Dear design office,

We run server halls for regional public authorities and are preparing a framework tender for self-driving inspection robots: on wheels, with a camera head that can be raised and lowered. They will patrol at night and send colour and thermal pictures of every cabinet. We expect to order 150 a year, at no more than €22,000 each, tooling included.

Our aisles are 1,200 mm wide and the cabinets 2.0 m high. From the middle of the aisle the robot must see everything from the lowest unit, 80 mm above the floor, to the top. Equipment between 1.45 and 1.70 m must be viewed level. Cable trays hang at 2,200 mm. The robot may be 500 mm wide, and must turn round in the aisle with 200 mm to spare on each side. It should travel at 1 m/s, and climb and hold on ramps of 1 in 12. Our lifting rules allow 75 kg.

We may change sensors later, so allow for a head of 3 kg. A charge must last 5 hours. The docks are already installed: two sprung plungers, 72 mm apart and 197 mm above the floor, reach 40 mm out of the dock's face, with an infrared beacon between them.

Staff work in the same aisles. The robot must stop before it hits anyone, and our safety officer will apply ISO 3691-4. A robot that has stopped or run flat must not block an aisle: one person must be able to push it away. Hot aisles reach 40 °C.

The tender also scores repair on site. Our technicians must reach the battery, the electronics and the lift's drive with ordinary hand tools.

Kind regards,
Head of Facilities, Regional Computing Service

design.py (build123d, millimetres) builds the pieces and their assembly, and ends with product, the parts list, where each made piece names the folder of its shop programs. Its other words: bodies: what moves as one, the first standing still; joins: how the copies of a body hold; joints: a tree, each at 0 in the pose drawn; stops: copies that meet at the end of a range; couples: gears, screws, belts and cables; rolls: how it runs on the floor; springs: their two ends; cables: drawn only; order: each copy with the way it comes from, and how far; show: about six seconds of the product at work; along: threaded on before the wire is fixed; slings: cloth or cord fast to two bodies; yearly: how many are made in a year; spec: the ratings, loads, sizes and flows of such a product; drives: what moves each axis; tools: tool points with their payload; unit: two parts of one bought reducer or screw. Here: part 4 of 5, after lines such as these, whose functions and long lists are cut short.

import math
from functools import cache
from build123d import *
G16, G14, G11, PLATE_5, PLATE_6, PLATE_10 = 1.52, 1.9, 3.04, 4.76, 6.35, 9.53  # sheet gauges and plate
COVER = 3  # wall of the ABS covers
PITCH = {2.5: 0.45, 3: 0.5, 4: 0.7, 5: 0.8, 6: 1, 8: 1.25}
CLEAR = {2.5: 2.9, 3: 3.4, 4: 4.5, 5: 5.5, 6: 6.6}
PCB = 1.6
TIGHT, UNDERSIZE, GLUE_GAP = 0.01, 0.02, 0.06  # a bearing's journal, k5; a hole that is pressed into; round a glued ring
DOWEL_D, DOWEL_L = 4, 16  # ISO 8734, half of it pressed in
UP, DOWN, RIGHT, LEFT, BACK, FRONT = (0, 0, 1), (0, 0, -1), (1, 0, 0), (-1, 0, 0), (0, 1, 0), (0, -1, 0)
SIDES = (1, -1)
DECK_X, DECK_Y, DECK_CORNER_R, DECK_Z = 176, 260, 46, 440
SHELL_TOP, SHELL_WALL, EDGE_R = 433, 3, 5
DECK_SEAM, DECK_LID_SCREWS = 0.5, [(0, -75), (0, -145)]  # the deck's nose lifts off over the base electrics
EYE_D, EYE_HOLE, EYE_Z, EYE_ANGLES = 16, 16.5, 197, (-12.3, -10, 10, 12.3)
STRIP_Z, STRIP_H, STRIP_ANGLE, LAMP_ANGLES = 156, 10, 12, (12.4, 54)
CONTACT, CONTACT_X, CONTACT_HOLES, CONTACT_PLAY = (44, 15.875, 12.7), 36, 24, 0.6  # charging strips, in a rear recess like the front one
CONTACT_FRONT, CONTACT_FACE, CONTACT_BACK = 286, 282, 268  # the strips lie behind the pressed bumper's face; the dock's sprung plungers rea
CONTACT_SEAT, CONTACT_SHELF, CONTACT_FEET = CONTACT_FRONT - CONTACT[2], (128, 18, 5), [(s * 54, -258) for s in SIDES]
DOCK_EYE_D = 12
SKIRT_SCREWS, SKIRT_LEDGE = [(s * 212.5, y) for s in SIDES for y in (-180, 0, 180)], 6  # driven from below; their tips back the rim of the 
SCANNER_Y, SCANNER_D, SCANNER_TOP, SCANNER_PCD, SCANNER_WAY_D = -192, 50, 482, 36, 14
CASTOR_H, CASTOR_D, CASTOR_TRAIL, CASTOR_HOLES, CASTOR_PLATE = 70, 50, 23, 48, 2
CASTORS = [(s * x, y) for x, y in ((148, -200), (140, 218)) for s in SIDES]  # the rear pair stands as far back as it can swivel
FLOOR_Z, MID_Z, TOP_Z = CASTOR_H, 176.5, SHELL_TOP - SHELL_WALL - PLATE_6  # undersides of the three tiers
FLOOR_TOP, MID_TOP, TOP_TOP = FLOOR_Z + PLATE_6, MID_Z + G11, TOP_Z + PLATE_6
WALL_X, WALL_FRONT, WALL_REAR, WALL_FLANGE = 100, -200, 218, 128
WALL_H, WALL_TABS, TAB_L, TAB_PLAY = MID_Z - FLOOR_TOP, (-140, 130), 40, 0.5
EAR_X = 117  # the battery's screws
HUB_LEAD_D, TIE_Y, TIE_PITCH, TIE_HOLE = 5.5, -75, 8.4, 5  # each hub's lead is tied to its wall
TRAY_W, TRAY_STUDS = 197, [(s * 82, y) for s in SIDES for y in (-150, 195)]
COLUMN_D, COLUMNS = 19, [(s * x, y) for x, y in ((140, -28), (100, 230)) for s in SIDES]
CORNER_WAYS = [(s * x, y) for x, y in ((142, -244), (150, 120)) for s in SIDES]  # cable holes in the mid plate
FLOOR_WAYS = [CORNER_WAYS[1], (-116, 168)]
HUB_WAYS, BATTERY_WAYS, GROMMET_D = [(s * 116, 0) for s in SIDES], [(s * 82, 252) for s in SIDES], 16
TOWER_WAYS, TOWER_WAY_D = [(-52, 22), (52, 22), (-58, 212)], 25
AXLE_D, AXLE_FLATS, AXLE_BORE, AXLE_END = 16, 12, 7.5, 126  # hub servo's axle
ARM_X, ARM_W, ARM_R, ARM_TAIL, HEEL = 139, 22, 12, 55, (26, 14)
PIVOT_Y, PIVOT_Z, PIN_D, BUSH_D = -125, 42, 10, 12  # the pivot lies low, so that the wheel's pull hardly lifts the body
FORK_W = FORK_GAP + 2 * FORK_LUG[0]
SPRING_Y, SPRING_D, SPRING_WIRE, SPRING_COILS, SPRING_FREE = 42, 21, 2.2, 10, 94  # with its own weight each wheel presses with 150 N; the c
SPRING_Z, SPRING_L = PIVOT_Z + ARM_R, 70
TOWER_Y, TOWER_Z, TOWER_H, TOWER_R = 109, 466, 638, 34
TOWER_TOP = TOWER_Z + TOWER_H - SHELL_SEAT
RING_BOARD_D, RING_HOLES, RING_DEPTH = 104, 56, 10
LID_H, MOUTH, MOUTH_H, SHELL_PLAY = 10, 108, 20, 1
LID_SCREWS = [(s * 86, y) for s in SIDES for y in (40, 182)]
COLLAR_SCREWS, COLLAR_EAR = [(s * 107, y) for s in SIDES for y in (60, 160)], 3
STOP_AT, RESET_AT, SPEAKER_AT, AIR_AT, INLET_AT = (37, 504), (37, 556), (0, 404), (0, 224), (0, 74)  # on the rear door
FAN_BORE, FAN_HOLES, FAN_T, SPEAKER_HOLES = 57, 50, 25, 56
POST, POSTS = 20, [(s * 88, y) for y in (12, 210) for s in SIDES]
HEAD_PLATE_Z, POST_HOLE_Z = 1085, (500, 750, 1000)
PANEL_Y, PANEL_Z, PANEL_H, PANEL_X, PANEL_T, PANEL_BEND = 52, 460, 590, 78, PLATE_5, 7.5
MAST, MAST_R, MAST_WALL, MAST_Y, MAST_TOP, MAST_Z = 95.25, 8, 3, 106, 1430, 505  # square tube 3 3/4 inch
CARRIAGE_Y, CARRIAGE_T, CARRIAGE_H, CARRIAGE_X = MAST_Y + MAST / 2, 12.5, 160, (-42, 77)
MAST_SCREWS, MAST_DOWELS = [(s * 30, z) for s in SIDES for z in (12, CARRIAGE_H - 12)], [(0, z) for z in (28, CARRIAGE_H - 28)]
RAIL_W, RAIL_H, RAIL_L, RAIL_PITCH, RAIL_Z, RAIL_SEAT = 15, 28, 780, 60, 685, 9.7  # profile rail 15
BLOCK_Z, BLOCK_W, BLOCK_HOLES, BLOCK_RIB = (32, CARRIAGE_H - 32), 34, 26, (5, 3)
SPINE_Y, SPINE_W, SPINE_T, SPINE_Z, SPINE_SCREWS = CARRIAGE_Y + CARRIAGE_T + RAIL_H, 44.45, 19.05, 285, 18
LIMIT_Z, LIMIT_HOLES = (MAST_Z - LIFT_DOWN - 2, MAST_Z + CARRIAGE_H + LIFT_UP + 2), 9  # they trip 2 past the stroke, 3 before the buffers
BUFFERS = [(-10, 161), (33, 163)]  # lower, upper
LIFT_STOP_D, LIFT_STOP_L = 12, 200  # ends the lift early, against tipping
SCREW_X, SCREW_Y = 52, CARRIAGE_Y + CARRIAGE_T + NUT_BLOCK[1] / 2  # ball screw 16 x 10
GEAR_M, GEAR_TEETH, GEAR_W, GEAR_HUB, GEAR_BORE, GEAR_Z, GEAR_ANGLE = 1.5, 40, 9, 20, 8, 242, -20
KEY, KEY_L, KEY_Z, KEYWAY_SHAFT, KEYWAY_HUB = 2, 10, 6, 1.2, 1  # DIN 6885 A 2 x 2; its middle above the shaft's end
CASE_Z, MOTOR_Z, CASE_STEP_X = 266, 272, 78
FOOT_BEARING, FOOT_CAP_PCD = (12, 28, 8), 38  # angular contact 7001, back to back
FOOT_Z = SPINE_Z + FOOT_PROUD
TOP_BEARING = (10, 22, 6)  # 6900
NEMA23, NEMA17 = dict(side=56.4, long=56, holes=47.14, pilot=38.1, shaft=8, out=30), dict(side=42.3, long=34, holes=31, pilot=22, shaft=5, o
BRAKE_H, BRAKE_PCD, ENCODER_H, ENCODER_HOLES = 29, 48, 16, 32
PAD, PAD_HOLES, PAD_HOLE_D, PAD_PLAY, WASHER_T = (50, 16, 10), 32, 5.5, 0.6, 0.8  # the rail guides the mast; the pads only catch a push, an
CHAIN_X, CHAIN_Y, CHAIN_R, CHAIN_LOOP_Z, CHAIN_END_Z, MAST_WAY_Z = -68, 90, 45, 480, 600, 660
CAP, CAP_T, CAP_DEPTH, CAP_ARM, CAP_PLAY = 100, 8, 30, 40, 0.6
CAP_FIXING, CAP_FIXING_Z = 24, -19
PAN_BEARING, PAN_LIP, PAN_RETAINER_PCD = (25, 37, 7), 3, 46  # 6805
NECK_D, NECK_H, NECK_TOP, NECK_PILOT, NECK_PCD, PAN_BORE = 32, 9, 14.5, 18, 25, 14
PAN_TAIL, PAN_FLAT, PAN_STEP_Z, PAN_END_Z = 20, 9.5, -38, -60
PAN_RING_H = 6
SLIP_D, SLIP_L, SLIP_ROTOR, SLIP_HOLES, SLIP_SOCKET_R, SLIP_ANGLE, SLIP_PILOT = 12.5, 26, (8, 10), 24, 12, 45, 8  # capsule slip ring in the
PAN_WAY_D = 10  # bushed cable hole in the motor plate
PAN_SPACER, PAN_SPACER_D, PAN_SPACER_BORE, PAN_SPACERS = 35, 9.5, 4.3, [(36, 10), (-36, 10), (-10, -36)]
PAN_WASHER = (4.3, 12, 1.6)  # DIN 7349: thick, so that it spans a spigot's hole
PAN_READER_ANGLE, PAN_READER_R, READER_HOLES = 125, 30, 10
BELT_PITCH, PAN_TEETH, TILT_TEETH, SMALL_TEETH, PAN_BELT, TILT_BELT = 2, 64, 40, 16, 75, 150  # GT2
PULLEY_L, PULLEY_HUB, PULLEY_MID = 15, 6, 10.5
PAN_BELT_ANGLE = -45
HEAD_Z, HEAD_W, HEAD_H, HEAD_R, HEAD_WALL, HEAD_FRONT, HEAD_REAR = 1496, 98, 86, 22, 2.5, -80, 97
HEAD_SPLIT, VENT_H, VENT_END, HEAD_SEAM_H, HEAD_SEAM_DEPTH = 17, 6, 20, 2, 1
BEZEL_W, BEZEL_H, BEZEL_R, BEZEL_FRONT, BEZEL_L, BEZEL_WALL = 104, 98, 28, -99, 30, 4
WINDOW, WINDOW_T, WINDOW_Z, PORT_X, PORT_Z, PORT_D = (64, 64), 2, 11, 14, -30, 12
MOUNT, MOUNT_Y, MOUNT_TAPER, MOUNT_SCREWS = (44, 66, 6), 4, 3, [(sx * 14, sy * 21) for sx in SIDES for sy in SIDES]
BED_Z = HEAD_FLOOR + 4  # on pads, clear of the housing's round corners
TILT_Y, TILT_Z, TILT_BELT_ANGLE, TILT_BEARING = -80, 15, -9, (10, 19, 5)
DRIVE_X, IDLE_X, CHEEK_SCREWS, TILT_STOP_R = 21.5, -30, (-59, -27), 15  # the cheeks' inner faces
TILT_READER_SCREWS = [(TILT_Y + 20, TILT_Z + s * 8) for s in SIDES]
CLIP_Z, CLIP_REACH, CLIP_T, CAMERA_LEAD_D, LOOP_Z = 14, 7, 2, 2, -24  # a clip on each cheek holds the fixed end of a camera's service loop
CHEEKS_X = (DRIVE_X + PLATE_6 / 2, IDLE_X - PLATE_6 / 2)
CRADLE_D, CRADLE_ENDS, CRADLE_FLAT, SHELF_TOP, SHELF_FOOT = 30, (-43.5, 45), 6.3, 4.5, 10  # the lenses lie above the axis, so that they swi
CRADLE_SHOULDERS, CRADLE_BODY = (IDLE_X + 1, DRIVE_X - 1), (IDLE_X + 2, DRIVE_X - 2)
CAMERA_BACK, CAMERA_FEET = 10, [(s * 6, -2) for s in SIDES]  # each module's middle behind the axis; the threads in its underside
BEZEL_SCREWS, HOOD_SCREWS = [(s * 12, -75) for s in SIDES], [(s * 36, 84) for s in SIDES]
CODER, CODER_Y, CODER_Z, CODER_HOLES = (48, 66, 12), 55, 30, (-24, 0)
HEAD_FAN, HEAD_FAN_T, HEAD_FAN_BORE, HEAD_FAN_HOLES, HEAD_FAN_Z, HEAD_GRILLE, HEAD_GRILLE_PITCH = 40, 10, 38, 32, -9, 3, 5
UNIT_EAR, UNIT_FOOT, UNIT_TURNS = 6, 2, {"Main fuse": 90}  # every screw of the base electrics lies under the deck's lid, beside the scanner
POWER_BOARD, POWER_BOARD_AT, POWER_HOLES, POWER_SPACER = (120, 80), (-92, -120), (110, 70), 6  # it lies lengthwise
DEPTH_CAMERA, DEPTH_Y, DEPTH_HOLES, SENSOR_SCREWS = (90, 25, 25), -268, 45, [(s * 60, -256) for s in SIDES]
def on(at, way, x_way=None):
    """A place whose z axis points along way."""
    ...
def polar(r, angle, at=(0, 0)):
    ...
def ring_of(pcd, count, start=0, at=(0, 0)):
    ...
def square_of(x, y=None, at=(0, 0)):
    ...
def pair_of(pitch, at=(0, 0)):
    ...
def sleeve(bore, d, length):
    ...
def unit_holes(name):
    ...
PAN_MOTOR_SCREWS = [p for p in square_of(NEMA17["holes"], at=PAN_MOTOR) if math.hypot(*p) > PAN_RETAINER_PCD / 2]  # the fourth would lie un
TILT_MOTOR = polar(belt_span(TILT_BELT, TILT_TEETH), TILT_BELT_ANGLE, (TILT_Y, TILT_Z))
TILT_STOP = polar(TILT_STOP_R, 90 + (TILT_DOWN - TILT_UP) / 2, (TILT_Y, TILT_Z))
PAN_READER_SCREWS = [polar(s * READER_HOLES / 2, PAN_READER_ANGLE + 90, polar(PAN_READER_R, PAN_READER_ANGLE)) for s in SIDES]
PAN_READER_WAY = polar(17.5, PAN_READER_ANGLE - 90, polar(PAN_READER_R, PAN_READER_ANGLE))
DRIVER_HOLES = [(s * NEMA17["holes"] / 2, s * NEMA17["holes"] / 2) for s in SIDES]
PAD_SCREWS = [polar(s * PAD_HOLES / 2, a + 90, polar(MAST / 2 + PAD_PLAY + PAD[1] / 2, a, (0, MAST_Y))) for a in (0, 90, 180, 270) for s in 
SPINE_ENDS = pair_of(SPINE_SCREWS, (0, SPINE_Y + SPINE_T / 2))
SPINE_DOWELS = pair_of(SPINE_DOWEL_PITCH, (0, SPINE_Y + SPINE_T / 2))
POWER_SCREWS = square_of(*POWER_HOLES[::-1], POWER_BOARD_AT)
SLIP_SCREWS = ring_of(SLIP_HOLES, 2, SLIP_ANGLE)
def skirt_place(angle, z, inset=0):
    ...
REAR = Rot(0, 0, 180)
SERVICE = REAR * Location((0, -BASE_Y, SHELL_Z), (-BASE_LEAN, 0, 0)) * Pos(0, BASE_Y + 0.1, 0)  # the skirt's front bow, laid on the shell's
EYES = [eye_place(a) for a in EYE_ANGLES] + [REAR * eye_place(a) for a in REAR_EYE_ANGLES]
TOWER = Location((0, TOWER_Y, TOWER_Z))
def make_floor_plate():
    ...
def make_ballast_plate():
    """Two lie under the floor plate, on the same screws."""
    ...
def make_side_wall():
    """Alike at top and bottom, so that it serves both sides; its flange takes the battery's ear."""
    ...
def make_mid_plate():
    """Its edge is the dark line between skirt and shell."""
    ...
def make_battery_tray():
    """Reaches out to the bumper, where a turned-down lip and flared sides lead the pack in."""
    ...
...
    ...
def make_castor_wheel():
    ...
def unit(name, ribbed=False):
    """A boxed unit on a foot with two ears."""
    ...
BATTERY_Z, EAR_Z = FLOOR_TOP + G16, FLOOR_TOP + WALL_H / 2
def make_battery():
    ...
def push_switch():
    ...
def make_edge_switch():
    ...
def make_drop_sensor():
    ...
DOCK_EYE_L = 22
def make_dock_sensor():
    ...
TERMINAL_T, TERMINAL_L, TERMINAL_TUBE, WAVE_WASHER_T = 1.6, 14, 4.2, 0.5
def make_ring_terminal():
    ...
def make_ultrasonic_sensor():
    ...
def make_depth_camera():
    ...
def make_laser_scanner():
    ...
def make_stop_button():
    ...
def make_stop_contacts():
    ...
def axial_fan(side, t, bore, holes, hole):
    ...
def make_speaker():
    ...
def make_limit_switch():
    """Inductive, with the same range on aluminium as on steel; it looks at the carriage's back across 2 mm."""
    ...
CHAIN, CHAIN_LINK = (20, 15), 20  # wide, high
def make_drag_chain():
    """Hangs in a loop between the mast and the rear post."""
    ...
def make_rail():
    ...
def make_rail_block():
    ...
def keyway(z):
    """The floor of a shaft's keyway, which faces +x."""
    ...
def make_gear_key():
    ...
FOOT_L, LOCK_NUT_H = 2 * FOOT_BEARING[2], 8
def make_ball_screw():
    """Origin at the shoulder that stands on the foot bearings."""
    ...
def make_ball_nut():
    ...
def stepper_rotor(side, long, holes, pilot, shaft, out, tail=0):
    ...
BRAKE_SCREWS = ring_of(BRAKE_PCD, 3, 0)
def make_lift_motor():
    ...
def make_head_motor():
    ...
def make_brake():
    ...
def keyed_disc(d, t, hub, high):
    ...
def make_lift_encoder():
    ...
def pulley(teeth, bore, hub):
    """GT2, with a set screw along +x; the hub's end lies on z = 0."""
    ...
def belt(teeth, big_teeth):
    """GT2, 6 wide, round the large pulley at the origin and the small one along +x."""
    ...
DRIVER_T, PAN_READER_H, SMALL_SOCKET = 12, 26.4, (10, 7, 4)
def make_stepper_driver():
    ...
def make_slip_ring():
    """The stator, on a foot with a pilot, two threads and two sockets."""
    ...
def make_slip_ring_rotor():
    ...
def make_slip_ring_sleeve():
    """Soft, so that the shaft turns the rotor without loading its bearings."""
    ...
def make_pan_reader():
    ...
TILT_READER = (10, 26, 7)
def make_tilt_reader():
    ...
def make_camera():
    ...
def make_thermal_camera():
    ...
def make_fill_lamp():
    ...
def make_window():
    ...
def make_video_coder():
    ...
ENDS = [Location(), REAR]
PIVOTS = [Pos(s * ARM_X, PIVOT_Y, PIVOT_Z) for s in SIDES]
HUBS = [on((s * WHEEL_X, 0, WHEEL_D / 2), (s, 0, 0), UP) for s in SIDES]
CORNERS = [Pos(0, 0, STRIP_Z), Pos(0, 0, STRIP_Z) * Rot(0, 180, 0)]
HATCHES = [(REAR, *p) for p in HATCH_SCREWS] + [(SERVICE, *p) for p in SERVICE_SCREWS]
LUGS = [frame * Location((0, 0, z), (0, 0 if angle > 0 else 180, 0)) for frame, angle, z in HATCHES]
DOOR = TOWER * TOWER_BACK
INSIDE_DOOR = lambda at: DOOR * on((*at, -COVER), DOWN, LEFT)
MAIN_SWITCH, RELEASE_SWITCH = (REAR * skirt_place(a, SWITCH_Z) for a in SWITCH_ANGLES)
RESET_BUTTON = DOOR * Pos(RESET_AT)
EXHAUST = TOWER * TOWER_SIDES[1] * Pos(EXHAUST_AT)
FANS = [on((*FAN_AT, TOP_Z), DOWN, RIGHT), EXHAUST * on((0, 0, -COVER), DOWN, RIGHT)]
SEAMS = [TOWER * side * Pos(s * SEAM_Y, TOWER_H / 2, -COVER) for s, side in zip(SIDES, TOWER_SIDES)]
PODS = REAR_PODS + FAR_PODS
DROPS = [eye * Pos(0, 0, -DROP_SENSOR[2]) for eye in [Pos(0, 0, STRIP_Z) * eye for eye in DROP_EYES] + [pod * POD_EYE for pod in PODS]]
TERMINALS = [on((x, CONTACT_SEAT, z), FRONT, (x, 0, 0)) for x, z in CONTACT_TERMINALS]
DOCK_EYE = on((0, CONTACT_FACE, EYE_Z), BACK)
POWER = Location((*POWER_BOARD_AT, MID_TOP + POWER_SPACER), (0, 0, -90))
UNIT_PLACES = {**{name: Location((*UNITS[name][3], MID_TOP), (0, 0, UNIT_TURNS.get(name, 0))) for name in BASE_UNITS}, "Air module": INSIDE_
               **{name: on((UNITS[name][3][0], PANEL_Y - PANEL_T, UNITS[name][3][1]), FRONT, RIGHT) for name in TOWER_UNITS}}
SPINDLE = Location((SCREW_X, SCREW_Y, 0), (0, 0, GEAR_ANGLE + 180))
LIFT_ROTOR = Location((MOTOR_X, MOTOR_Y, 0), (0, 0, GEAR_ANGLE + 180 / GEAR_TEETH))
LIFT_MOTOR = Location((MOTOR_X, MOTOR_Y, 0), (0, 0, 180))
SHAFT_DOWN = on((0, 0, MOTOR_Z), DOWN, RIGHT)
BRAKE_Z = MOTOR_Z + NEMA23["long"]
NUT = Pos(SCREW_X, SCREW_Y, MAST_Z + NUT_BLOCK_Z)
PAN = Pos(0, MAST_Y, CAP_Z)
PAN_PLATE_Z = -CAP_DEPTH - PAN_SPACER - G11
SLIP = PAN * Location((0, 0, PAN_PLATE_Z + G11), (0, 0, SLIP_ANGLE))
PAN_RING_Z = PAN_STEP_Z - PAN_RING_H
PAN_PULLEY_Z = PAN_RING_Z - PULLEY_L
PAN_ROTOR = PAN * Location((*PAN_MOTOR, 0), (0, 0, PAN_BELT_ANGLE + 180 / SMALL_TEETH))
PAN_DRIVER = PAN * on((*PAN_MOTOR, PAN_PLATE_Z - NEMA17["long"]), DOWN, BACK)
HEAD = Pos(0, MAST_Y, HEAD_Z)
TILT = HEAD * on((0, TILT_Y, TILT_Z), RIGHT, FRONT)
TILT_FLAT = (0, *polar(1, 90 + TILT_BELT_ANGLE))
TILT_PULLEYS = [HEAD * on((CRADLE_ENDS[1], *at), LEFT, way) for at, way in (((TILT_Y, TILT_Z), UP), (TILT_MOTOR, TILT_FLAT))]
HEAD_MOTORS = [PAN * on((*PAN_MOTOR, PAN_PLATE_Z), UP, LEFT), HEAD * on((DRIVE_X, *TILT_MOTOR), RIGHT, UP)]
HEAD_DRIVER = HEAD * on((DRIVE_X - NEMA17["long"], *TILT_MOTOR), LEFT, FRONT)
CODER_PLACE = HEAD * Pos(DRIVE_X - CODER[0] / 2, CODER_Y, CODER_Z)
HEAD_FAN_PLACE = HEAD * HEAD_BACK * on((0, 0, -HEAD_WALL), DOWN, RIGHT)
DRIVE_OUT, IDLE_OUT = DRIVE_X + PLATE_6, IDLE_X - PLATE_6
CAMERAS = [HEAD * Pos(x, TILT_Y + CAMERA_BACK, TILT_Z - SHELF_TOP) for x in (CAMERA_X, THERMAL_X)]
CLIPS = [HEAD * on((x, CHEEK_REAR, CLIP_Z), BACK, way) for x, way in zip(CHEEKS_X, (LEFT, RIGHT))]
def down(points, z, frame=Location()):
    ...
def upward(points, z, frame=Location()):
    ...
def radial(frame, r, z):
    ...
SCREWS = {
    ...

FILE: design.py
    "Stay screw": ("ISO7380 M4x30", [on((POSTS[3][0] - POST / 2, POSTS[3][1], POST_HOLE_Z[2]), LEFT)]),
    "Chain post screw": ("ISO7380 M4x30", [on((POSTS[3][0] - POST / 2, POSTS[3][1], POST_HOLE_Z[1]), LEFT)]),
    "Pad screw": ("ISO7380 M4x16", down(PAD_SCREWS, HEAD_PLATE_Z + PLATE_6 + PAD[2] + WASHER_T)),
    "Tower top screw": ("ISO4762 M4x10", down(LID_SCREWS, HEAD_PLATE_Z + PLATE_6 + 4)),
    "Ring board screw": ("TAPPING 2.2x6.5", upward(ring_of(RING_HOLES, 3, 90), -RING_DEPTH - PCB, TOWER * RING)),
    "Tower door screw": ("ISO7380 M4x8", down(DOOR_SCREWS, 0, DOOR)),
    "Intake screw": ("ISO4762 M4x30", down(square_of(FAN_HOLES), FAN_T, FANS[0])),
    "Fan screw": ("ISO7380 M4x35", down(square_of(FAN_HOLES), 0, EXHAUST)),
    "Door unit screw": ("ISO7380 M4x12", down(unit_holes("Air module") + pair_of(SPEAKER_HOLES, SPEAKER_AT), 0, DOOR)),
    "Mast cap screw": ("ISO10642 M4x12", [PAN * on((x, MAST / 2, CAP_FIXING_Z), BACK) for x, _ in pair_of(CAP_FIXING)]),
    "Retainer screw": ("ISO7380 M3x8", upward(ring_of(PAN_RETAINER_PCD, 4, 45), -CAP_DEPTH - G14, PAN)),
    "Pan plate screw": ("ISO4762 M4x50", upward(PAN_SPACERS, PAN_PLATE_Z - PAN_WASHER[2], PAN)),
    "Pan motor screw": ("ISO7380 M3x6", down(PAN_MOTOR_SCREWS, PAN_PLATE_Z + G11, PAN)),
    "Pan reader screw": ("ISO4762 M3x8", upward(PAN_READER_SCREWS, PAN_PLATE_Z, PAN)),
    "Slip ring screw": ("ISO4762 M3x6", upward(SLIP_SCREWS, PAN_PLATE_Z, PAN)),
    "Driver screw": ("ISO4762 M3x16", down(DRIVER_HOLES, DRIVER_T, PAN_DRIVER) + down(DRIVER_HOLES, DRIVER_T, HEAD_DRIVER)),
    "Large pulley set screw": ("ISO4026 M3x5", [radial(PAN, PAN_FLAT + 5, PAN_PULLEY_Z + PULLEY_HUB / 2), radial(TILT_PULLEYS[0], TILT_BEARING[0] / 2 + 4.5, PULLEY_HUB / 2)]),
    "Small pulley set screw": ("ISO4026 M3x4", [radial(PAN_ROTOR, 6, PAN_PULLEY_Z + PULLEY_HUB / 2), radial(TILT_PULLEYS[1], 6, PULLEY_HUB / 2)]),
    "Neck screw": ("ISO4762 M3x12", down(NECK_SCREWS, -HEAD_H / 2, HEAD)),
    "Mount screw": ("ISO7380 M4x20", upward(MOUNT_SCREWS, -HEAD_H / 2 - MOUNT[2], HEAD)),
    "Cheek screw": ("ISO10642 M3x12", upward(CHEEK_FEET, BED_Z, HEAD)),
    "Tilt plate screw": ("ISO10642 M3x12", upward(TILT_PLATE_SCREWS, BED_Z, HEAD)),
    "Coder screw": ("ISO7380 M3x12", [HEAD * on((DRIVE_OUT, y, z), RIGHT) for y, z in CODER_SCREWS]),
    "Tilt motor screw": ("ISO7380 M3x10", [HEAD * on((DRIVE_OUT, y, z), RIGHT) for y, z in square_of(NEMA17["holes"], at=TILT_MOTOR)]),
    "Tilt reader screw": ("ISO7380 M3x12", [HEAD * on((IDLE_X, y, z), RIGHT) for y, z in TILT_READER_SCREWS]),
    "Camera screw": ("ISO4762 M2.5x10", [TILT * on((x, SHELF_FOOT, z), BACK) for x, z in CAMERA_SCREWS]),
    "Clip screw": ("ISO7380 M3x8", [clip * Pos(0, 0, CLIP_T) for clip in CLIPS]),
    "Head fan screw": ("ISO7380 M3x20", down(square_of(HEAD_FAN_HOLES), 0, HEAD * HEAD_BACK)),
    "Hood screw": ("TAPPING 2.9x13", upward(HOOD_SCREWS, HEAD_SPLIT - 4, HEAD)),
    "Head bezel screw": ("ISO4762 M3x14", upward(BEZEL_SCREWS, 3 - BEZEL_H / 2, HEAD)),
}


def placed(piece, places):
    return [place * piece for place in places]


def screws(name):
    return placed(screw(SCREWS[name][0]), SCREWS[name][1])


if __name__ == "__main__":
    insert, dowel, clip_10, head_motor, head_rotor = make_insert(), rod(DOWEL_D, DOWEL_L), circlip(9.6, 1, 1.8, 3.3, 1.5, 3, 2.4), make_head_motor(), stepper_rotor(**NEMA17)
    nylon_nut = lock_nut(4, 7, 3.2, 5)
    castors, foot_bearings = [Location((x, y, CASTOR_H), (0, 0, -90)) for x, y in CASTORS], [Pos(SCREW_X, SCREW_Y, FOOT_Z - k * FOOT_BEARING[2]) for k in (2, 1)]
    pins = [pivot * on((s * FORK_W / 2, 0, 0), (-s, 0, 0)) for pivot, s in zip(PIVOTS, SIDES)]
    pan_bearings = [PAN * Pos(0, 0, z) for z in (-PAN_LIP - PAN_BEARING[2], -CAP_DEPTH)]
    tilt_bearings = [HEAD * on((x, TILT_Y, TILT_Z), (x, 0, 0)) for x in CRADLE_SHOULDERS[::-1]]
    door_rails = [DOOR * Pos(0, 0, -COVER), DOOR * Location((0, TOWER_H, -COVER), (0, 0, 180))]
    assembly = Compound(children=[
        Location((0, 0, FLOOR_Z)) * make_floor_plate(),  # Floor plate-1
        *placed(make_ballast_plate(), [Pos(0, 0, FLOOR_Z - k * PLATE_10) for k in (1, 2)]),  # Ballast plate
        *placed(make_side_wall(), [Location((0, 0, FLOOR_TOP + WALL_H / 2), (0, turn, 0)) for turn in (0, 180)]),  # Side wall
        *placed(hex_nut(5, 9, 5), [on((s * EAR_X, WALL_REAR - G11, EAR_Z), FRONT) for s in SIDES]),  # Weld nut
        *placed(make_cable_tie(), [Location((s * WALL_X, TIE_Y, EAR_Z), (0, 0, 90 - 90 * s)) for s in SIDES]),  # Cable tie
        Location((0, 0, MID_Z)) * make_mid_plate(),  # Mid plate-1
        Location((0, 0, FLOOR_TOP)) * make_battery_tray(),  # Battery tray-1
        *placed(rod(4, 15), upward(TRAY_STUDS, BATTERY_Z)),  # Tray stud
        *placed(nylon_nut, upward(TRAY_STUDS, FLOOR_Z)),  # Tray nut
        Location((0, WALL_REAR, BATTERY_Z)) * make_battery(),  # Battery-1
        *placed(make_column(), down(COLUMNS, MID_TOP)),  # Column
        *placed(snap_bush(GROMMET_D, 13, G11), down(CORNER_WAYS + HUB_WAYS + BATTERY_WAYS, MID_Z)),  # Grommet
        *placed(snap_bush(GROMMET_D, 13, PLATE_6), down(FLOOR_WAYS, FLOOR_Z)),  # Floor grommet
        *placed(make_castor_plate(), castors),  # Castor plate
        *placed(make_castor_fork(), castors),  # Castor fork
        *placed(make_castor_wheel(), castors),  # Castor wheel
        *placed(make_pivot_fork(), [on((s * ARM_X, PIVOT_Y, FLOOR_Z), DOWN, (s, 0, 0)) for s in SIDES]),  # Pivot fork
        *placed(make_swing_arm(), PIVOTS),  # Swing arm
        *placed(make_pivot_bush(), [pivot * on((s * ARM_W / 2, 0, 0), (s, 0, 0)) for pivot in PIVOTS for s in SIDES]),  # Pivot bush
        *placed(make_pivot_pin(), pins),  # Pivot pin
        *placed(clip_10, [pin * Pos(0, 0, PIN_GROOVE + 0.05) for pin in pins]),  # Pivot circlip
        *placed(make_axle_cap(), [pivot * Pos(0, AXLE_Y, AXLE_Z + AXLE_FLATS / 2) for pivot in PIVOTS]),  # Axle cap
        *placed(make_hub_stator(), HUBS),  # Hub stator
        *placed(make_hub_rotor(), HUBS),  # Hub rotor
        *placed(make_tyre(), HUBS),  # Tyre
        *placed(make_wheel_spring(), down([(s * ARM_X, SPRING_Y) for s in SIDES], SPRING_Z)),  # Wheel spring
        *placed(make_spring_peg(), down([(s * ARM_X, SPRING_Y) for s in SIDES], MID_Z)),  # Spring peg
        *placed(make_bumper(), ENDS),  # Bumper
        *placed(make_edge_switch(), ENDS),  # Edge switch
        *placed(make_bumper_band(), ENDS),  # Bumper band
        *placed(make_bumper_plate(), [end * Pos(0, 0, FLOOR_Z - G11) for end in ENDS]),  # Bumper plate
        *placed(make_drop_sensor(), DROPS),  # Drop sensor
        *placed(make_sensor_pod(), PODS),  # Sensor pod
        Location() * make_skirt(),  # Skirt-1
        *placed(make_skirt_block(), [Location((x, y, MID_Z), (0, 0, 0 if x > 0 else 180)) for x, y in SKIRT_SCREWS]),  # Skirt block
        Location((0, 0, STRIP_Z)) * make_front_strip(),  # Front strip-1
        *placed(make_corner_lens(), CORNERS),  # Corner lens
        *placed(make_corner_board(), [corner * LAMP_SEAT * Pos(0, 0, -PCB) for corner in CORNERS]),  # Corner board
        *placed(make_door_lug(), LUGS),  # Door lug
        *placed(insert, [frame * skirt_place(*p, COVER) for frame, *p in HATCHES]),  # Lug insert
        REAR * make_battery_door(),  # Battery door-1
        REAR * make_contact_block(),  # Contact block-1
        *placed(make_charging_strip(), [on((s * CONTACT_X, CONTACT_SEAT, EYE_Z), BACK, RIGHT) for s in SIDES]),  # Charging strip
        *placed(make_ring_terminal(), TERMINALS),  # Ring terminal
        *placed(sleeve(4.3, 9, WAVE_WASHER_T), [terminal * Pos(0, 0, TERMINAL_T) for terminal in TERMINALS]),  # Terminal washer
        DOCK_EYE * make_dock_sensor(),  # Dock sensor-1
        on((0, CONTACT_BACK, EYE_Z), FRONT) * hex_nut(DOCK_EYE_D, 17, 4),  # Dock sensor nut-1
        MAIN_SWITCH * push_switch(),  # Main switch-1
        MAIN_SWITCH * Pos(0, 0, -COVER - 3.1) * hex_nut(19, 22, 3),  # Main switch nut-1
        RELEASE_SWITCH * push_switch(),  # Brake release switch-1
        RELEASE_SWITCH * Pos(0, 0, -COVER - 3.1) * hex_nut(19, 22, 3),  # Brake release nut-1
        UNIT_PLACES["Converter"] * unit("Converter", True),  # Converter-1
        UNIT_PLACES["Base controller"] * unit("Base controller"),  # Base controller-1
        UNIT_PLACES["Safety relay"] * unit("Safety relay"),  # Safety relay-1
        UNIT_PLACES["Contactor"] * unit("Contactor"),  # Contactor-1
        UNIT_PLACES["Main fuse"] * unit("Main fuse"),  # Main fuse-1
        POWER * make_power_board(),  # Power board-1
        *placed(sleeve(3.2, 6, POWER_SPACER), down(POWER_SCREWS, MID_TOP)),  # Board spacer
        Location() * make_sensor_bezel(),  # Sensor bezel-1
        Location((0, DEPTH_Y, EYE_Z)) * make_depth_camera(),  # Depth camera-1
        Location() * make_base_shell(),  # Base shell-1
        *placed(make_ultrasonic_sensor(), EYES),  # Ultrasonic sensor
        *placed(hex_nut(EYE_D, 19, 4), [eye * on((0, 0, -SHELL_WALL - 0.15), DOWN) for eye in EYES]),  # Ultrasonic nut
        SERVICE * make_service_hatch(),  # Service hatch-1
        Location() * make_deck(),  # Deck-1
        Location() * make_deck_lid(),  # Deck lid-1
        Location((0, 0, TOP_Z)) * make_top_plate(),  # Top plate-1
        *placed(snap_bush(TOWER_WAY_D, 22, PLATE_6), down(TOWER_WAYS, TOP_Z)),  # Tower grommet
        *placed(make_deck_standoff(), down(COLLAR_SCREWS + DECK_LID_SCREWS, TOP_TOP)),  # Deck standoff
        Location((0, SCANNER_Y, TOP_TOP)) * make_laser_scanner(),  # Laser scanner-1
        on((0, SCANNER_Y, TOP_Z), DOWN) * cable_bush(SCANNER_WAY_D),  # Scanner bush-1
        *placed(make_tower_post(), down(POSTS, TOP_TOP)),  # Tower post
        on((POSTS[3][0] + POST / 2, POSTS[3][1], POST_HOLE_Z[2]), LEFT) * make_door_stay(),  # Door stay-1
        Location((0, PANEL_Y, PANEL_Z)) * make_electronics_panel(),  # Electronics panel-1
        UNIT_PLACES["Computer"] * unit("Computer", True),  # Computer-1
        UNIT_PLACES["Lift driver"] * unit("Lift driver", True),  # Lift driver-1
        UNIT_PLACES["Network switch"] * unit("Network switch"),  # Network switch-1
        UNIT_PLACES["Router"] * unit("Router"),  # Router-1
        Location((0, 0, HEAD_PLATE_Z)) * make_head_plate(),  # Head plate-1
        *placed(make_guide_pad(), [Location((*polar(MAST / 2 + PAD_PLAY + PAD[1] / 2, a, (0, MAST_Y)), HEAD_PLATE_Z + PLATE_6), (0, 0, a + 90)) for a in (0, 90, 180, 270)]),  # Guide pad
        *placed(sleeve(4.3, 9, WASHER_T), down(PAD_SCREWS, HEAD_PLATE_Z + PLATE_6 + PAD[2])),  # Pad washer
        Location((0, SPINE_Y + SPINE_T / 2, SPINE_Z)) * make_lift_post(),  # Lift post-1
        *placed(dowel, [p for z in (SPINE_Z, HEAD_PLATE_Z) for p in down(SPINE_DOWELS, z - DOWEL_L / 2)]),  # Post dowel
        Location((0, SPINE_Y + SPINE_T, TOP_Z), (0, 180, 0)) * make_post_angle(),  # Post angle-1
        on((0, SPINE_Y, RAIL_Z), FRONT, UP) * make_rail(),  # Rail-1
        *placed(make_rail_block(), [on((0, SPINE_Y, MAST_Z + z), FRONT, UP) for z in BLOCK_Z]),  # Rail block
        *placed(make_limit_switch(), [Pos(-SPINE_W / 2, SPINE_ENDS[0][1], z) for z in LIMIT_Z]),  # Limit switch
        *placed(make_buffer(), [Pos(*BUFFERS[0], SPINE_Z), on((*BUFFERS[1], HEAD_PLATE_Z - LIFT_STOP_L), DOWN)]),  # Buffer
        Pos(*BUFFERS[1], HEAD_PLATE_Z - LIFT_STOP_L) * make_lift_stop(),  # Lift stop-1
        Location((0, 0, CASE_Z)) * make_gear_case(),  # Gear case-1
        *placed(outer_ring(*FOOT_BEARING), foot_bearings),  # Foot bearing outer
        *placed(inner_ring(*FOOT_BEARING), foot_bearings),  # Foot bearing inner
        Location((SCREW_X, SCREW_Y, FOOT_Z)) * make_bearing_cap(),  # Bearing cap-1
        SPINDLE * Pos(0, 0, FOOT_Z) * make_ball_screw(),  # Ball screw-1
        NUT * make_ball_nut(),  # Ball nut-1
        SPINDLE * Pos(0, 0, FOOT_Z - FOOT_L - LOCK_NUT_H) * hex_nut(12, 17, LOCK_NUT_H),  # Lock nut-1
        Location((SCREW_X, SCREW_Y, HEAD_PLATE_Z)) * outer_ring(*TOP_BEARING),  # Top bearing outer-1
        Location((SCREW_X, SCREW_Y, HEAD_PLATE_Z)) * inner_ring(*TOP_BEARING),  # Top bearing inner-1
        Location((SCREW_X, SCREW_Y, HEAD_PLATE_Z + TOP_BEARING[2] + 0.05)) * clip_10,  # Screw circlip-1
        *placed(make_lift_gear(), [shaft * Pos(0, 0, GEAR_Z) for shaft in (SPINDLE, LIFT_ROTOR)]),  # Lift gear
        *placed(make_gear_key(), [shaft * keyway(GEAR_Z + KEY_Z) for shaft in (SPINDLE, LIFT_ROTOR)]),  # Gear key
        Location((0, 0, CASE_Z)) * make_gear_cover(),  # Gear cover-1
        LIFT_MOTOR * SHAFT_DOWN * make_lift_motor(),  # Lift motor-1
        LIFT_ROTOR * SHAFT_DOWN * stepper_rotor(**NEMA23, tail=BRAKE_H + 13),  # Lift rotor-1
        LIFT_MOTOR * Pos(0, 0, BRAKE_Z) * make_brake(),  # Brake-1
        LIFT_ROTOR * Pos(0, 0, BRAKE_Z + 0.1) * keyed_disc(40, 5, 14, 10),  # Brake disc-1
        LIFT_MOTOR * Pos(0, 0, BRAKE_Z + BRAKE_H) * make_lift_encoder(),  # Lift encoder-1
        LIFT_ROTOR * Pos(0, 0, BRAKE_Z + BRAKE_H + 3) * keyed_disc(24, 1, 13, 8),  # Lift encoder disc-1
        Location((0, CARRIAGE_Y, MAST_Z)) * make_carriage(),  # Carriage-1
        *placed(dowel, [on((x, CARRIAGE_Y - DOWEL_L / 2, MAST_Z + z), BACK) for x, z in MAST_DOWELS]),  # Mast dowel
        NUT * make_nut_block(),  # Nut block-1
        Location((0, MAST_Y, MAST_Z)) * make_mast(),  # Mast-1
        on((MAST_WALL - MAST / 2, CHAIN_Y, MAST_WAY_Z), LEFT) * snap_bush(TOWER_WAY_D, 22, MAST_WALL),  # Mast grommet-1
        on((0, CARRIAGE_Y - MAST_WALL, MAST_Z), FRONT, RIGHT) * make_nut_plate(),  # Nut plate-1
        Location((CHAIN_X, 0, 0)) * make_drag_chain(),  # Drag chain-1
        Location((0, TOWER_Y, DECK_Z)) * make_foot_collar(),  # Foot collar-1
        TOWER * make_tower_shell(),  # Tower shell-1
        *placed(make_seam_strip(), SEAMS),  # Seam strip
        TOWER * make_tower_front(),  # Tower front-1
        TOWER * RING * make_tongue(),  # Tongue-1
        TOWER * RING * make_ring_lens(),  # Ring lens-1
        TOWER * RING * make_ring_disc(),  # Ring disc-1
        TOWER * RING * Pos(0, 0, -RING_DEPTH - PCB) * make_ring_board(),  # Ring board-1
        TOWER * make_left_side_plate(),  # Left side plate-1
        TOWER * make_right_side_plate(),  # Right side plate-1
        *placed(make_door_rail(), door_rails),  # Door rail
        *placed(insert, down(DOOR_SCREWS, -COVER, DOOR)),  # Rail insert
        DOOR * make_tower_door(),  # Tower door-1
        DOOR * Pos(*STOP_AT, 0) * make_stop_button(),  # Stop button-1
        DOOR * Pos(*STOP_AT, -COVER) * make_stop_contacts(),  # Stop contacts-1
        RESET_BUTTON * push_switch(),  # Reset button-1
        RESET_BUTTON * Pos(0, 0, -COVER - 3) * hex_nut(19, 22, 3),  # Reset button nut-1
        *placed(axial_fan(60, FAN_T, FAN_BORE, FAN_HOLES, 4.4), FANS),  # Fan
        *placed(nylon_nut, down(square_of(FAN_HOLES), FAN_T, FANS[1])),  # Fan nut

        INSIDE_DOOR(SPEAKER_AT) * make_speaker(),  # Speaker-1
        UNIT_PLACES["Air module"] * unit("Air module"),  # Air module-1
        *placed(nylon_nut, [place * on((0, 0, -COVER - UNIT_FOOT), DOWN) for place in SCREWS["Door unit screw"][1]]),  # Door nut
        Location((0, TOWER_Y, TOWER_TOP)) * make_tower_top(),  # Tower top-1
        Location((0, MAST_Y, TOWER_TOP + MOUTH_H - 3)) * make_mast_wiper(),  # Mast wiper-1
        PAN * make_mast_cap(),  # Mast cap-1
        *placed(outer_ring(*PAN_BEARING), pan_bearings),  # Pan bearing outer
        *placed(inner_ring(*PAN_BEARING), pan_bearings),  # Pan bearing inner
        PAN * Pos(0, 0, PAN_BEARING[2] - CAP_DEPTH) * make_pan_sleeve(),  # Pan sleeve-1
        PAN * Pos(0, 0, PAN_BEARING[2] - CAP_DEPTH) * make_pan_inner_sleeve(),  # Pan inner sleeve-1
        PAN * Pos(0, 0, -CAP_DEPTH - G14) * make_pan_retainer(),  # Pan retainer-1
        PAN * make_pan_shaft(),  # Pan shaft-1
        PAN * Pos(0, 0, -CAP_DEPTH - 1.25) * circlip(23.9, 1.2, 3, 4.4, 2, 4, 4.2),  # Pan circlip-1
        PAN * Pos(0, 0, PAN_RING_Z) * sleeve(PAN_TAIL + GLUE_GAP, 45, PAN_RING_H),  # Pan encoder ring-1
        PAN * Pos(0, 0, PAN_PULLEY_Z) * pulley(PAN_TEETH, PAN_TAIL, 30),  # Pan pulley-1
        PAN * Location((0, 0, PAN_PULLEY_Z + PULLEY_MID), (0, 0, PAN_BELT_ANGLE)) * belt(PAN_BELT, PAN_TEETH),  # Pan belt-1
        *placed(make_pan_spacer(), down(PAN_SPACERS, PAN_PLATE_Z + G11, PAN)),  # Pan spacer
        *placed(sleeve(*PAN_WASHER), upward(PAN_SPACERS, PAN_PLATE_Z, PAN)),  # Pan plate washer
        PAN * Pos(0, 0, PAN_PLATE_Z) * make_pan_motor_plate(),  # Pan motor plate-1
        PAN * Pos(*PAN_READER_WAY, PAN_PLATE_Z + G11) * cable_bush(PAN_WAY_D),  # Cable bush-1
        SLIP * make_slip_ring(),  # Slip ring-1
        SLIP * Pos(0, 0, SLIP_L) * make_slip_ring_rotor(),  # Slip ring rotor-1
        SLIP * Pos(0, 0, SLIP_L) * make_slip_ring_sleeve(),  # Slip ring sleeve-1
        PAN * Pos(0, 0, NECK_TOP) * cable_bush(PAN_BORE),  # Neck bush-1
        PAN * Location((*polar(PAN_READER_R, PAN_READER_ANGLE), PAN_PLATE_Z + G11), (0, 0, PAN_READER_ANGLE)) * make_pan_reader(),  # Pan encoder reader-1
        *placed(head_motor, HEAD_MOTORS),  # Head motor
        *placed(head_rotor, [PAN_ROTOR * Pos(0, 0, PAN_PLATE_Z), HEAD * on((DRIVE_X, *TILT_MOTOR), RIGHT, TILT_FLAT)]),  # Head rotor
        *placed(pulley(SMALL_TEETH, NEMA17["shaft"], 13), [PAN_ROTOR * Pos(0, 0, PAN_PULLEY_Z), TILT_PULLEYS[1]]),  # Motor pulley
        *placed(make_stepper_driver(), [PAN_DRIVER, HEAD_DRIVER]),  # Stepper driver
        PAN * Pos(0, 0, NECK_H) * make_head_mount(),  # Head mount-1
        HEAD * make_head_tub(),  # Head tub-1
        HEAD * make_head_hood(),  # Head hood-1
        HEAD * make_head_bezel(),  # Head bezel-1
        HEAD * on((0, BEZEL_FRONT, WINDOW_Z), FRONT, RIGHT) * make_window(),  # Window-1
        *placed(make_fill_lamp(), [HEAD * on((s * PORT_X, BEZEL_FRONT + BEZEL_WALL, PORT_Z), FRONT) for s in SIDES]),  # Fill lamp
        HEAD * Pos(0, 0, BED_Z) * make_head_bed(),  # Head bed-1
        HEAD * Pos(CHEEKS_X[0], 0, 0) * make_tilt_motor_plate(),  # Tilt motor plate-1
        CODER_PLACE * make_video_coder(),  # Video coder-1
        HEAD_FAN_PLACE * axial_fan(HEAD_FAN, HEAD_FAN_T, HEAD_FAN_BORE, HEAD_FAN_HOLES, CLEAR[3]),  # Head fan-1
        *placed(lock_nut(3, 5.5, 2.4, 4), down(square_of(HEAD_FAN_HOLES), HEAD_FAN_T, HEAD_FAN_PLACE)),  # Head fan nut
        *placed(make_cable_clip(), CLIPS),  # Cable clip
        *placed(make_tilt_cheek(), [HEAD * Pos(x, 0, 0) for x in CHEEKS_X]),  # Tilt cheek
        *placed(outer_ring(*TILT_BEARING, 21), tilt_bearings),  # Tilt bearing outer
        *placed(inner_ring(*TILT_BEARING), tilt_bearings),  # Tilt bearing inner
        HEAD * on((IDLE_OUT + 0.5, *TILT_STOP), RIGHT) * rod(3, 10),  # Tilt stop pin-1
        HEAD * Pos(IDLE_OUT, 0, 0) * make_tilt_reader(),  # Tilt encoder reader-1
        TILT * make_camera_cradle(),  # Camera cradle-1
        CAMERAS[0] * make_camera(),  # Camera-1
        CAMERAS[1] * make_thermal_camera(),  # Thermal camera-1
        TILT * Pos(0, 0, CRADLE_ENDS[0] + 0.5) * sleeve(TILT_BEARING[0] + GLUE_GAP, 20, 6),  # Tilt encoder ring-1
        TILT_PULLEYS[0] * pulley(TILT_TEETH, TILT_BEARING[0], 20),  # Tilt pulley-1
        HEAD * on((CRADLE_ENDS[1] - PULLEY_MID, TILT_Y, TILT_Z), RIGHT, (0, *polar(1, TILT_BELT_ANGLE))) * belt(TILT_BELT, TILT_TEETH),  # Tilt belt-1
        *screws("Castor screw"),  # Castor screw
        *screws("Fork screw"),  # Fork screw
        *screws("Ballast screw"),  # Ballast screw
        *screws("Axle screw"),  # Axle screw
        *screws("Spring seat screw"),  # Spring seat screw
        *screws("Peg screw"),  # Peg screw
        *screws("Column foot screw"),  # Column foot screw
        *screws("Column head screw"),  # Column head screw
        *screws("Bumper screw"),  # Bumper screw
        *screws("Front sensor screw"),  # Front sensor screw
        *screws("Drop sensor screw"),  # Drop sensor screw
        *screws("Skirt screw"),  # Skirt screw
        *screws("Corner board screw"),  # Corner board screw
        *screws("Battery screw"),  # Battery screw
        *screws("Battery door screw"),  # Battery door screw
        *screws("Service hatch screw"),  # Service hatch screw
        *screws("Deck lid screw"),  # Deck lid screw
        *screws("Contact screw"),  # Contact screw
        *screws("Terminal screw"),  # Terminal screw
        *screws("Contact block screw"),  # Contact block screw
        *screws("Base unit screw"),  # Base unit screw
        *screws("Power board screw"),  # Power board screw
        *screws("Sensor bezel screw"),  # Sensor bezel screw
        *screws("Depth camera screw"),  # Depth camera screw
        *screws("Scanner screw"),  # Scanner screw
        *screws("Shell screw"),  # Shell screw
        *screws("Collar screw"),  # Collar screw
        *screws("Post foot screw"),  # Post foot screw
        *screws("Post head screw"),  # Post head screw
        *screws("Panel screw"),  # Panel screw
        *screws("Tower unit screw"),  # Tower unit screw
        *screws("Lift post foot screw"),  # Lift post foot screw
        *screws("Lift post head screw"),  # Lift post head screw
        *screws("Lift stop screw"),  # Lift stop screw
        *screws("Angle back screw"),  # Angle back screw
        *screws("Angle top screw"),  # Angle top screw
        *screws("Rail screw"),  # Rail screw
        *screws("Limit switch screw"),  # Limit switch screw
        *screws("Bearing cap screw"),  # Bearing cap screw
        *screws("Lift motor screw"),  # Lift motor screw
        *screws("Brake screw"),  # Brake screw
        *screws("Lift encoder screw"),  # Lift encoder screw
        *screws("Gear set screw"),  # Gear set screw
        *screws("Gear cover screw"),  # Gear cover screw
        *screws("Block screw"),  # Block screw
        *screws("Nut block screw"),  # Nut block screw
        *screws("Ball nut screw"),  # Ball nut screw
        *screws("Mast screw"),  # Mast screw
        *screws("Nut plate screw"),  # Nut plate screw
        *screws("Chain mast screw"),  # Chain mast screw
        *screws("Stay screw"),  # Stay screw
        *screws("Chain post screw"),  # Chain post screw
        *screws("Pad screw"),  # Pad screw
        *screws("Tower top screw"),  # Tower top screw
        *screws("Ring board screw"),  # Ring board screw
        *screws("Tower door screw"),  # Tower door screw
        *screws("Intake screw"),  # Intake screw
        *screws("Fan screw"),  # Fan screw
        *screws("Door unit screw"),  # Door unit screw
        *screws("Mast cap screw"),  # Mast cap screw
        *screws("Retainer screw"),  # Retainer screw
        *screws("Pan plate screw"),  # Pan plate screw
        *screws("Pan motor screw"),  # Pan motor screw
        *screws("Pan reader screw"),  # Pan reader screw
        *screws("Slip ring screw"),  # Slip ring screw
        *screws("Driver screw"),  # Driver screw
        *screws("Large pulley set screw"),  # Large pulley set screw
        *screws("Small pulley set screw"),  # Small pulley set screw
        *screws("Neck screw"),  # Neck screw
        *screws("Mount screw"),  # Mount screw
        *screws("Cheek screw"),  # Cheek screw
        *screws("Tilt plate screw"),  # Tilt plate screw
        *screws("Coder screw"),  # Coder screw
        *screws("Tilt motor screw"),  # Tilt motor screw
        *screws("Tilt reader screw"),  # Tilt reader screw
        *screws("Camera screw"),  # Camera screw
        *screws("Clip screw"),  # Clip screw
        *screws("Head fan screw"),  # Head fan screw
        *screws("Hood screw"),  # Hood screw
        *screws("Head bezel screw"),  # Head bezel screw
    ])


# ---- The product

WHITE, DARK, BLACK, GREEN = "#e9e9e7 plastic", "#3c3d40 plastic", "black plastic", "#a6e04a plastic"
STEEL, ALUMINIUM, PROFILE = "mild steel S235", "aluminium 6061-T6", "aluminium 6063-T6"
MADE = [(STEEL, "#2b2c2e paint", "Floor plate, Side wall, Mid plate, Bumper band, Bumper plate, Ballast plate"),
        (STEEL, "zinc steel", "Battery tray, Axle cap, Bearing cap, Nut plate, Pan retainer"),
        (ALUMINIUM, "aluminium", "Column, Top plate, Head plate, Swing arm, Pivot fork, Spring peg, Lift post, Post angle, Gear case, Carriage, Nut block, Pan sleeve, Pan inner sleeve, Pan spacer, Pan motor plate, Head bed, Tilt motor plate, Door stay, Lift stop"), ("aluminium 5052-H32", "aluminium", "Electronics panel"),
        (ALUMINIUM, "black anodised aluminium", "Tilt cheek, Camera cradle"), (ALUMINIUM, "#3c3d40 anodised aluminium", "Mast cap, Head mount"),
        (PROFILE, "aluminium", "Tower post"), (PROFILE, "#dededc paint", "Mast"),
        ("steel C45", "blackened steel", "Pivot pin, Lift gear, Pan shaft"), ("spring steel", "blackened steel", "Wheel spring"), ("brass C360", "nickel", "Charging strip"),
        ("ABS", WHITE, "Skirt, Battery door, Base shell, Service hatch, Tower shell, Tower front, Seam strip, Tower door, Door rail"), ("ABS", DARK, "Deck, Deck lid"), ("acrylic", DARK, "Tongue, Ring disc, Left side plate, Right side plate"),
        ("PA12", "#3c3d40 paint", "Front strip, Sensor pod, Sensor bezel, Foot collar, Tower top, Head bezel"), ("PA12", "#d9d9d6 paint", "Head tub, Head hood"),
        ("PA12", "grey plastic", "Skirt block, Door lug, Contact block, Gear cover"), ("resin", GREEN, "Corner lens, Ring lens"),
        ("rubber EPDM", "#38393b rubber", "Bumper"), ("acetal (POM)", "white plastic", "Guide pad"), ("felt", "black felt", "Mast wiper"), ("FR4", "green", "Power board, Corner board, Ring board")]


def bought(name, material, finish, grams, threads=(), **more):
    return {"bought": name, "material": material, "finish": finish, "grams": grams, **({"threads": list(threads)} if threads else {}), **more}


def thread(d, start, end, male=False, pitch=None):
    return {"male": male, "d": d, "pitch": pitch or PITCH[d], "from": list(start), "to": list(end)}


def threads_along_z(d, points, start, end):
    return [thread(d, (x, y, start), (x, y, end)) for x, y in points]


def pulley_of(teeth, bore, hub, grams):
    return bought(f"timing pulley GT2, {teeth} teeth, 6 mm belt, bore {bore}", "aluminium", "aluminium", grams, [thread(3, (hub / 2, 0, PULLEY_HUB / 2), (bore / 2, 0, PULLEY_HUB / 2))])


HUB = "hub servo motor 140 mm, 48 V 5.5 A, 8.5 N m, with driver, encoder and spring-applied brake of 10 N m on 48 V cores of its own, CAN, IP65"
CASTOR = "swivel castor, top plate 60 x 60, 50 x 20 rubber, 40 kg"
BALL_SCREW = "ball screw and nut 16 x 10, thread 800 long, 10.8 kN, ends machined, with keyway"
LIFT_STEPPER, HEAD_STEPPER = "NEMA 23 stepper motor 56 x 56, double shaft 8 with keyway, 1.2 N m, 2.8 A", "NEMA 17 stepper motor 42 x 34, D shaft 5, 0.26 N m, 1.3 A"
BRAKE, ENCODER = "spring-applied brake 1 N m, 24 V 9 W, bore 8, 56 x 29", "optical kit encoder 40, bore 8, 1000 lines, 5 V"
SLIP_RING = "capsule slip ring 12.5 x 26, 12 ways of 2 A, for 100 Mbit Ethernet, power and CAN"
BOUGHT = {
    "Hub stator": bought(HUB, "steel", "bright steel", 1850), "Hub rotor": bought(HUB, "aluminium", "#2b2c2e paint", 1100), "Tyre": bought(HUB, "rubber", "black rubber", 250),
    "Castor plate": bought(CASTOR, "steel", "zinc steel", 86), "Castor fork": bought(CASTOR, "steel", "zinc steel", 93), "Castor wheel": bought(CASTOR, "rubber", "black rubber", 33),
    "Pivot bush": bought("flanged plain bush 10 x 12 x 10, flange 18, plastic", "acetal", "grey plastic", 1),
    **{name: bought("shaft circlip DIN 471 10 x 1, groove 9.6 x 1.1", "spring steel", "blackened steel", 0.43, flexible=True) for name in ("Pivot circlip", "Screw circlip")},
    "Pan circlip": bought("shaft circlip DIN 471 25 x 1.2, groove 23.9 x 1.3", "spring steel", "blackened steel", 1.8, flexible=True),
    "Tray stud": {"bought": "STUD M4x15"}, "Tilt stop pin": {"bought": "ISO2338 3x10"},
    **{name: bought("hardened dowel pin 4 m6 x 16, steel, ISO 8734", "steel", "ground steel", 1.6) for name in ("Post dowel", "Mast dowel")},
    "Gear key": bought("parallel key DIN6885 A 2 x 2 x 10, steel C45", "steel C45", "bright steel", 0.3),
    "Weld nut": bought("weld nut M5, 9 x 5", "steel", "#2b2c2e paint", 2, [thread(5, (0, 0, 0), (0, 0, 5))]), "Pad washer": {"bought": "ISO7089 M4"},
    "Pan plate washer": bought("thick washer DIN 7349 M4, 4.3 x 12 x 1.6", "steel", "zinc steel", 1.2),
    "Ring terminal": bought("bare ring terminal 2.5 mm2, M4", "copper, tinned", "tin", 1.2), "Terminal washer": {"bought": "DIN137 M4"},
    **{name: {"bought": "ISO10511 M4"} for name in ("Tray nut", "Door nut", "Fan nut")}, "Head fan nut": {"bought": "ISO10511 M3"}, **{name: {"bought": "INSERT M4x6"} for name in ("Lug insert", "Rail insert")},
    "Cable bush": bought("flanged cable bush, hole 10, bore 8", "PVC", BLACK, 0.2), **{name: bought("flanged cable bush, hole 14, bore 12", "PVC", BLACK, 0.2) for name in ("Neck bush", "Scanner bush")},
    "Cable tie": bought("cable tie 3.6 x 140, nylon, 180 N", "nylon", BLACK, 0.3, flexible=True),
    "Grommet": bought("nylon snap-in cable grommet, hole 16, bore 13, panel 3", "nylon", BLACK, 1, flexible=True),
    "Floor grommet": bought("nylon snap-in cable grommet, hole 16, bore 13, panel 6.35", "nylon", BLACK, 1, flexible=True),
    "Tower grommet": bought("nylon snap-in cable grommet, hole 25, bore 22, panel 6.35", "nylon", BLACK, 2, flexible=True),
    "Mast grommet": bought("nylon snap-in cable grommet, hole 25, bore 22, panel 3", "nylon", BLACK, 2, flexible=True),
    "Board spacer": bought("spacer sleeve 3.2 x 6 x 6", "nylon", "white plastic", 0.2), "Cable clip": bought("P-clip for a 2 mm cable, M3, nylon", "nylon", BLACK, 0.2),
    "Deck standoff": bought("hexagon standoff M4 x 7, male and female", "brass", "nickel", 2, [thread(4, (0, 0, 0), (0, 0, -6), True), thread(4, (0, 0, DECK_LIFT), (0, 0, 1))]),
    "Battery": bought("LiFePO4 battery pack 48 V 20 Ah with management board, charge gauge and dock signal on CAN, switch input, a fused charging port that is dead off the dock, and a 2 A reserve port that is always live", "steel", "#27405e paint", 10000),
    "Main switch": bought("latching push switch 19 mm, 48 V 3 A", "stainless steel", "stainless steel", 22, [thread(19, (0, 0, 0), (0, 0, -14), True, 1)]),
    "Brake release switch": bought("latching push switch 19 mm, two poles, 48 V 3 A, with ring lamp", "stainless steel", "stainless steel", 22, [thread(19, (0, 0, 0), (0, 0, -14), True, 1)]),
    "Reset button": bought("momentary push button 19 mm, 24 V 3 A", "stainless steel", "stainless steel", 22, [thread(19, (0, 0, 0), (0, 0, -14), True, 1)]),
    **{name: bought("panel nut M19 x 1", "brass", "nickel", 3, [thread(19, (0, 0, 0), (0, 0, 3), pitch=1)]) for name in ("Main switch nut", "Brake release nut", "Reset button nut")},
    "Dock sensor": bought("infrared dock receiver M12 x 1, 5 V", "plastic", BLACK, 5, [thread(DOCK_EYE_D, (0, 0, 0), (0, 0, -DOCK_EYE_L), True, 1)]),
    "Dock sensor nut": bought("panel nut M12 x 1", "nylon", BLACK, 1, [thread(DOCK_EYE_D, (0, 0, 0), (0, 0, 4), pitch=1)]),
    "Converter": bought("DC-DC converter 48 V to 24 V, 240 W", "aluminium", "aluminium", 480), "Base controller": bought("base controller 24 V 5 W with inertial sensor, CAN, quick-stop input, 48 V 40 A motor bus with precharge and two 20 A fuses, braking resistor, and a brake release input", "aluminium", "#2b2c2e paint", 450),
    "Safety relay": bought("configurable two-channel safety relay 24 V 3 W with reset, mute and feedback inputs, safe speed and direction from two encoders, field select outputs, and instant and 1.2 s delayed contacts of 6 A", "plastic", "yellow plastic", 210), "Contactor": bought("DC contactor 48 V 50 A with mirror contact, coil 24 V 3 W", "plastic", BLACK, 200),
    "Main fuse": bought("fuse block 58 V with 40 A and 7.5 A fuses and minus bar", "plastic", "red plastic", 60),
    "Computer": bought("fanless computer 24 V 45 W", "aluminium", "#2b2c2e paint", 1150), "Lift driver": bought("closed-loop stepper driver 24 V 5 A with brake output and safe stop input", "aluminium", "#1f4f8f paint", 280),
    "Network switch": bought("5-port network switch 24 V 3 W with passive PoE", "steel", "grey paint", 220), "Router": bought("wireless router 24 V 5 W with inner aerials", "plastic", "grey plastic", 200),
    "Air module": bought("air sampling module 24 V 1 W: temperature, humidity, dust, noise", "plastic", "grey plastic", 80),
    "Edge switch": bought("tape switch 15 x 3, 24 V, normally closed loop", "rubber", "yellow rubber", 30, flexible=True), "Drop sensor": bought("time-of-flight distance sensor 5 V, narrow beam, 20 to 1200 mm, 100 Hz", "plastic", BLACK, 4),
    "Ultrasonic sensor": bought("ultrasonic sensor M16 x 1, 5 V", "plastic", DARK, 8, [thread(EYE_D, (0, 0, 0), (0, 0, -12), True, 1)]),
    "Ultrasonic nut": bought("panel nut M16 x 1", "brass", "nickel", 3, [thread(EYE_D, (0, 0, 0), (0, 0, 4), pitch=1)]),
    "Depth camera": bought("stereo depth camera 90 x 25 x 25, USB 5 V 3 W", "aluminium", "#55575a paint", 75, [thread(3, (x, DEPTH_CAMERA[1], 0), (x, DEPTH_CAMERA[1] - 5, 0)) for x, _ in pair_of(DEPTH_HOLES)]),
    "Laser scanner": bought("2D laser scanner 50 mm, 270 degrees, 24 V 3 W, with two protective-field outputs and four field sets that its inputs select", "plastic", "#232426 plastic", 130, threads_along_z(3, ring_of(SCANNER_PCD, 3, 90), 0, 7)),
    "Stop button": bought("emergency stop button 22 mm, 40 mm head, twist release", "plastic", "red plastic", 35, [thread(22, (0, 0, -1), (0, 0, -16), True, 1.5)]),
    "Stop contacts": bought("contact block 2 NC 24 V 3 A with collar nut 22 mm", "plastic", BLACK, 30, [thread(22, (0, 0, 0), (0, 0, -14), pitch=1.5)]),
    "Fan": bought("axial fan 60 x 60 x 25, 24 V 2 W, 38 m3/h", "plastic", BLACK, 64), "Head fan": bought("axial fan 40 x 40 x 10, 5 V 0.5 W, 10 m3/h", "plastic", BLACK, 14), "Speaker": bought("speaker 44 mm, 8 ohm 3 W", "steel", "#2b2c2e paint", 40),
    "Rail": bought("profile rail 15, 780 long", "bearing steel", "ground steel", 1130),
    "Rail block": bought("profile rail carriage 15, standard, 11.4 kN", "bearing steel", "ground steel", 180, threads_along_z(4, square_of(BLOCK_HOLES), RAIL_H, RAIL_H - 5)),
    "Limit switch": bought("inductive limit switch 24 V, 4 mm on all metals", "plastic", "orange plastic", 15), "Buffer": bought("rubber buffer 15 x 15 M4", "rubber", "black rubber", 5, [thread(4, (0, 0, 0), (0, 0, -6), True)]),
    "Ball screw": bought(BALL_SCREW, "bearing steel", "bright steel", 1235, [thread(12, (0, 0, -FOOT_L - LOCK_NUT_H), (0, 0, 1 - FOOT_L), True, 1)]), "Ball nut": bought(BALL_SCREW, "bearing steel", "grey steel", 241),
    "Lock nut": bought("bearing lock nut M12 x 1, self-locking", "steel", "blackened steel", 9, [thread(12, (0, 0, 0), (0, 0, LOCK_NUT_H), pitch=1)]),
    **{f"Foot bearing {ring}": bought("angular contact ball bearing 7001, 12 x 28 x 8", "bearing steel", "ground steel", grams) for ring, grams in (("outer", 16), ("inner", 7))},
    **{f"Tilt bearing {ring}": bought("flanged ball bearing F6800, 10 x 19 x 5, clearance C3", "bearing steel", "ground steel", grams) for ring, grams in (("outer", 4), ("inner", 2))},
    **{f"{name} bearing {ring}": {"bought": f"BEARING {size}"} for name, size in (("Top", 6900), ("Pan", 6805)) for ring in ("outer", "inner")},
    "Lift motor": bought(LIFT_STEPPER, "steel", "#2b2c2e paint", 520, threads_along_z(3, BRAKE_SCREWS, -NEMA23["long"], 7 - NEMA23["long"])), "Lift rotor": bought(LIFT_STEPPER, "steel", "ground steel", 200),
    "Brake": bought(BRAKE, "steel", "zinc steel", 305, threads_along_z(3, [(0, y) for y, _ in pair_of(ENCODER_HOLES)], BRAKE_H, BRAKE_H - 5)), "Brake disc": bought(BRAKE, "steel", "blackened steel", 25),
    "Lift encoder": bought(ENCODER, "plastic", BLACK, 20), "Lift encoder disc": bought(ENCODER, "aluminium", "aluminium", 4),
    "Drag chain": bought("drag chain 15 x 20, bend radius 45, with end brackets and strain relief combs", "nylon", BLACK, 110, [thread(4, (-CHAIN[0] / 2, POSTS[2][1], POST_HOLE_Z[1]), (12 - CHAIN[0] / 2, POSTS[2][1], POST_HOLE_Z[1]))], flexible=True),
    "Head motor": bought(HEAD_STEPPER, "steel", "#2b2c2e paint", 160, threads_along_z(3, square_of(NEMA17["holes"]), 0, -4.5) + threads_along_z(3, DRIVER_HOLES, -NEMA17["long"], 4.5 - NEMA17["long"])),
    "Head rotor": bought(HEAD_STEPPER, "steel", "ground steel", 60), "Stepper driver": bought("stepper driver 42 x 42, 24 V 2 A, CAN, with encoder input", "aluminium", "#1f4f8f paint", 30),
    "Pan pulley": pulley_of(PAN_TEETH, PAN_TAIL, 30, 30), "Tilt pulley": pulley_of(TILT_TEETH, TILT_BEARING[0], 20, 14), "Motor pulley": pulley_of(SMALL_TEETH, NEMA17["shaft"], 13, 3.3),
    **{name: bought(f"timing belt GT2, 6 wide, endless, {teeth} teeth", "rubber", "black rubber", grams, flexible=True) for name, teeth, grams in (("Pan belt", PAN_BELT, 1.2), ("Tilt belt", TILT_BELT, 2.4))},
    "Pan encoder ring": bought("magnetic encoder ring 45, bore 20", "steel", "grey steel", 45), "Tilt encoder ring": bought("magnetic encoder ring 20, bore 10", "steel", "grey steel", 10),
    "Slip ring": bought(SLIP_RING, "plastic", BLACK, 8, threads_along_z(3, pair_of(SLIP_HOLES), 0, 3)), "Slip ring rotor": bought(SLIP_RING, "plastic", BLACK, 2),
    "Slip ring sleeve": bought("silicone sponge tube 8 x 14, 8 long", "silicone", "grey rubber", 0.3, flexible=True),
    "Pan encoder reader": bought("magnetic encoder reader 5 V, absolute, upright", "plastic", BLACK, 8, threads_along_z(3, [(0, y) for y, _ in pair_of(READER_HOLES)], 0, 6)),
    "Tilt encoder reader": bought("magnetic encoder reader 5 V, absolute, flat", "plastic", BLACK, 5, [thread(3, (0, y, z), (-TILT_READER[2], y, z)) for y, z in TILT_READER_SCREWS]),
    "Camera": bought("camera module 20 x 20, 1080p with 8 mm autofocus lens, 38 x 22 degrees, 5 V 2 W", "aluminium", "#18181a paint", 20, threads_along_z(2.5, CAMERA_FEET, 0, 5.5)),
    "Thermal camera": bought("thermal camera core 21 x 21, 384 x 288, 5 V 1 W", "aluminium", "#55575a paint", 18, threads_along_z(2.5, CAMERA_FEET, 0, 5.5)),
    "Fill lamp": bought("LED flood module 12 mm, 120 degrees, 5 V 1 W", "plastic", "#8d8f92 plastic", 4), "Window": bought("clear zinc sulphide window 64 x 64 x 2, coated for visible and thermal light", "glass", "clear", 33),
    "Video coder": bought("network video coder 24 V 6 W (passive PoE) with 5 V outputs and CAN", "aluminium", "#2b2c2e paint", 60, [thread(3, (CODER[0] / 2, y, 0), (CODER[0] / 2 - 7, y, 0)) for y in CODER_HOLES]),
}
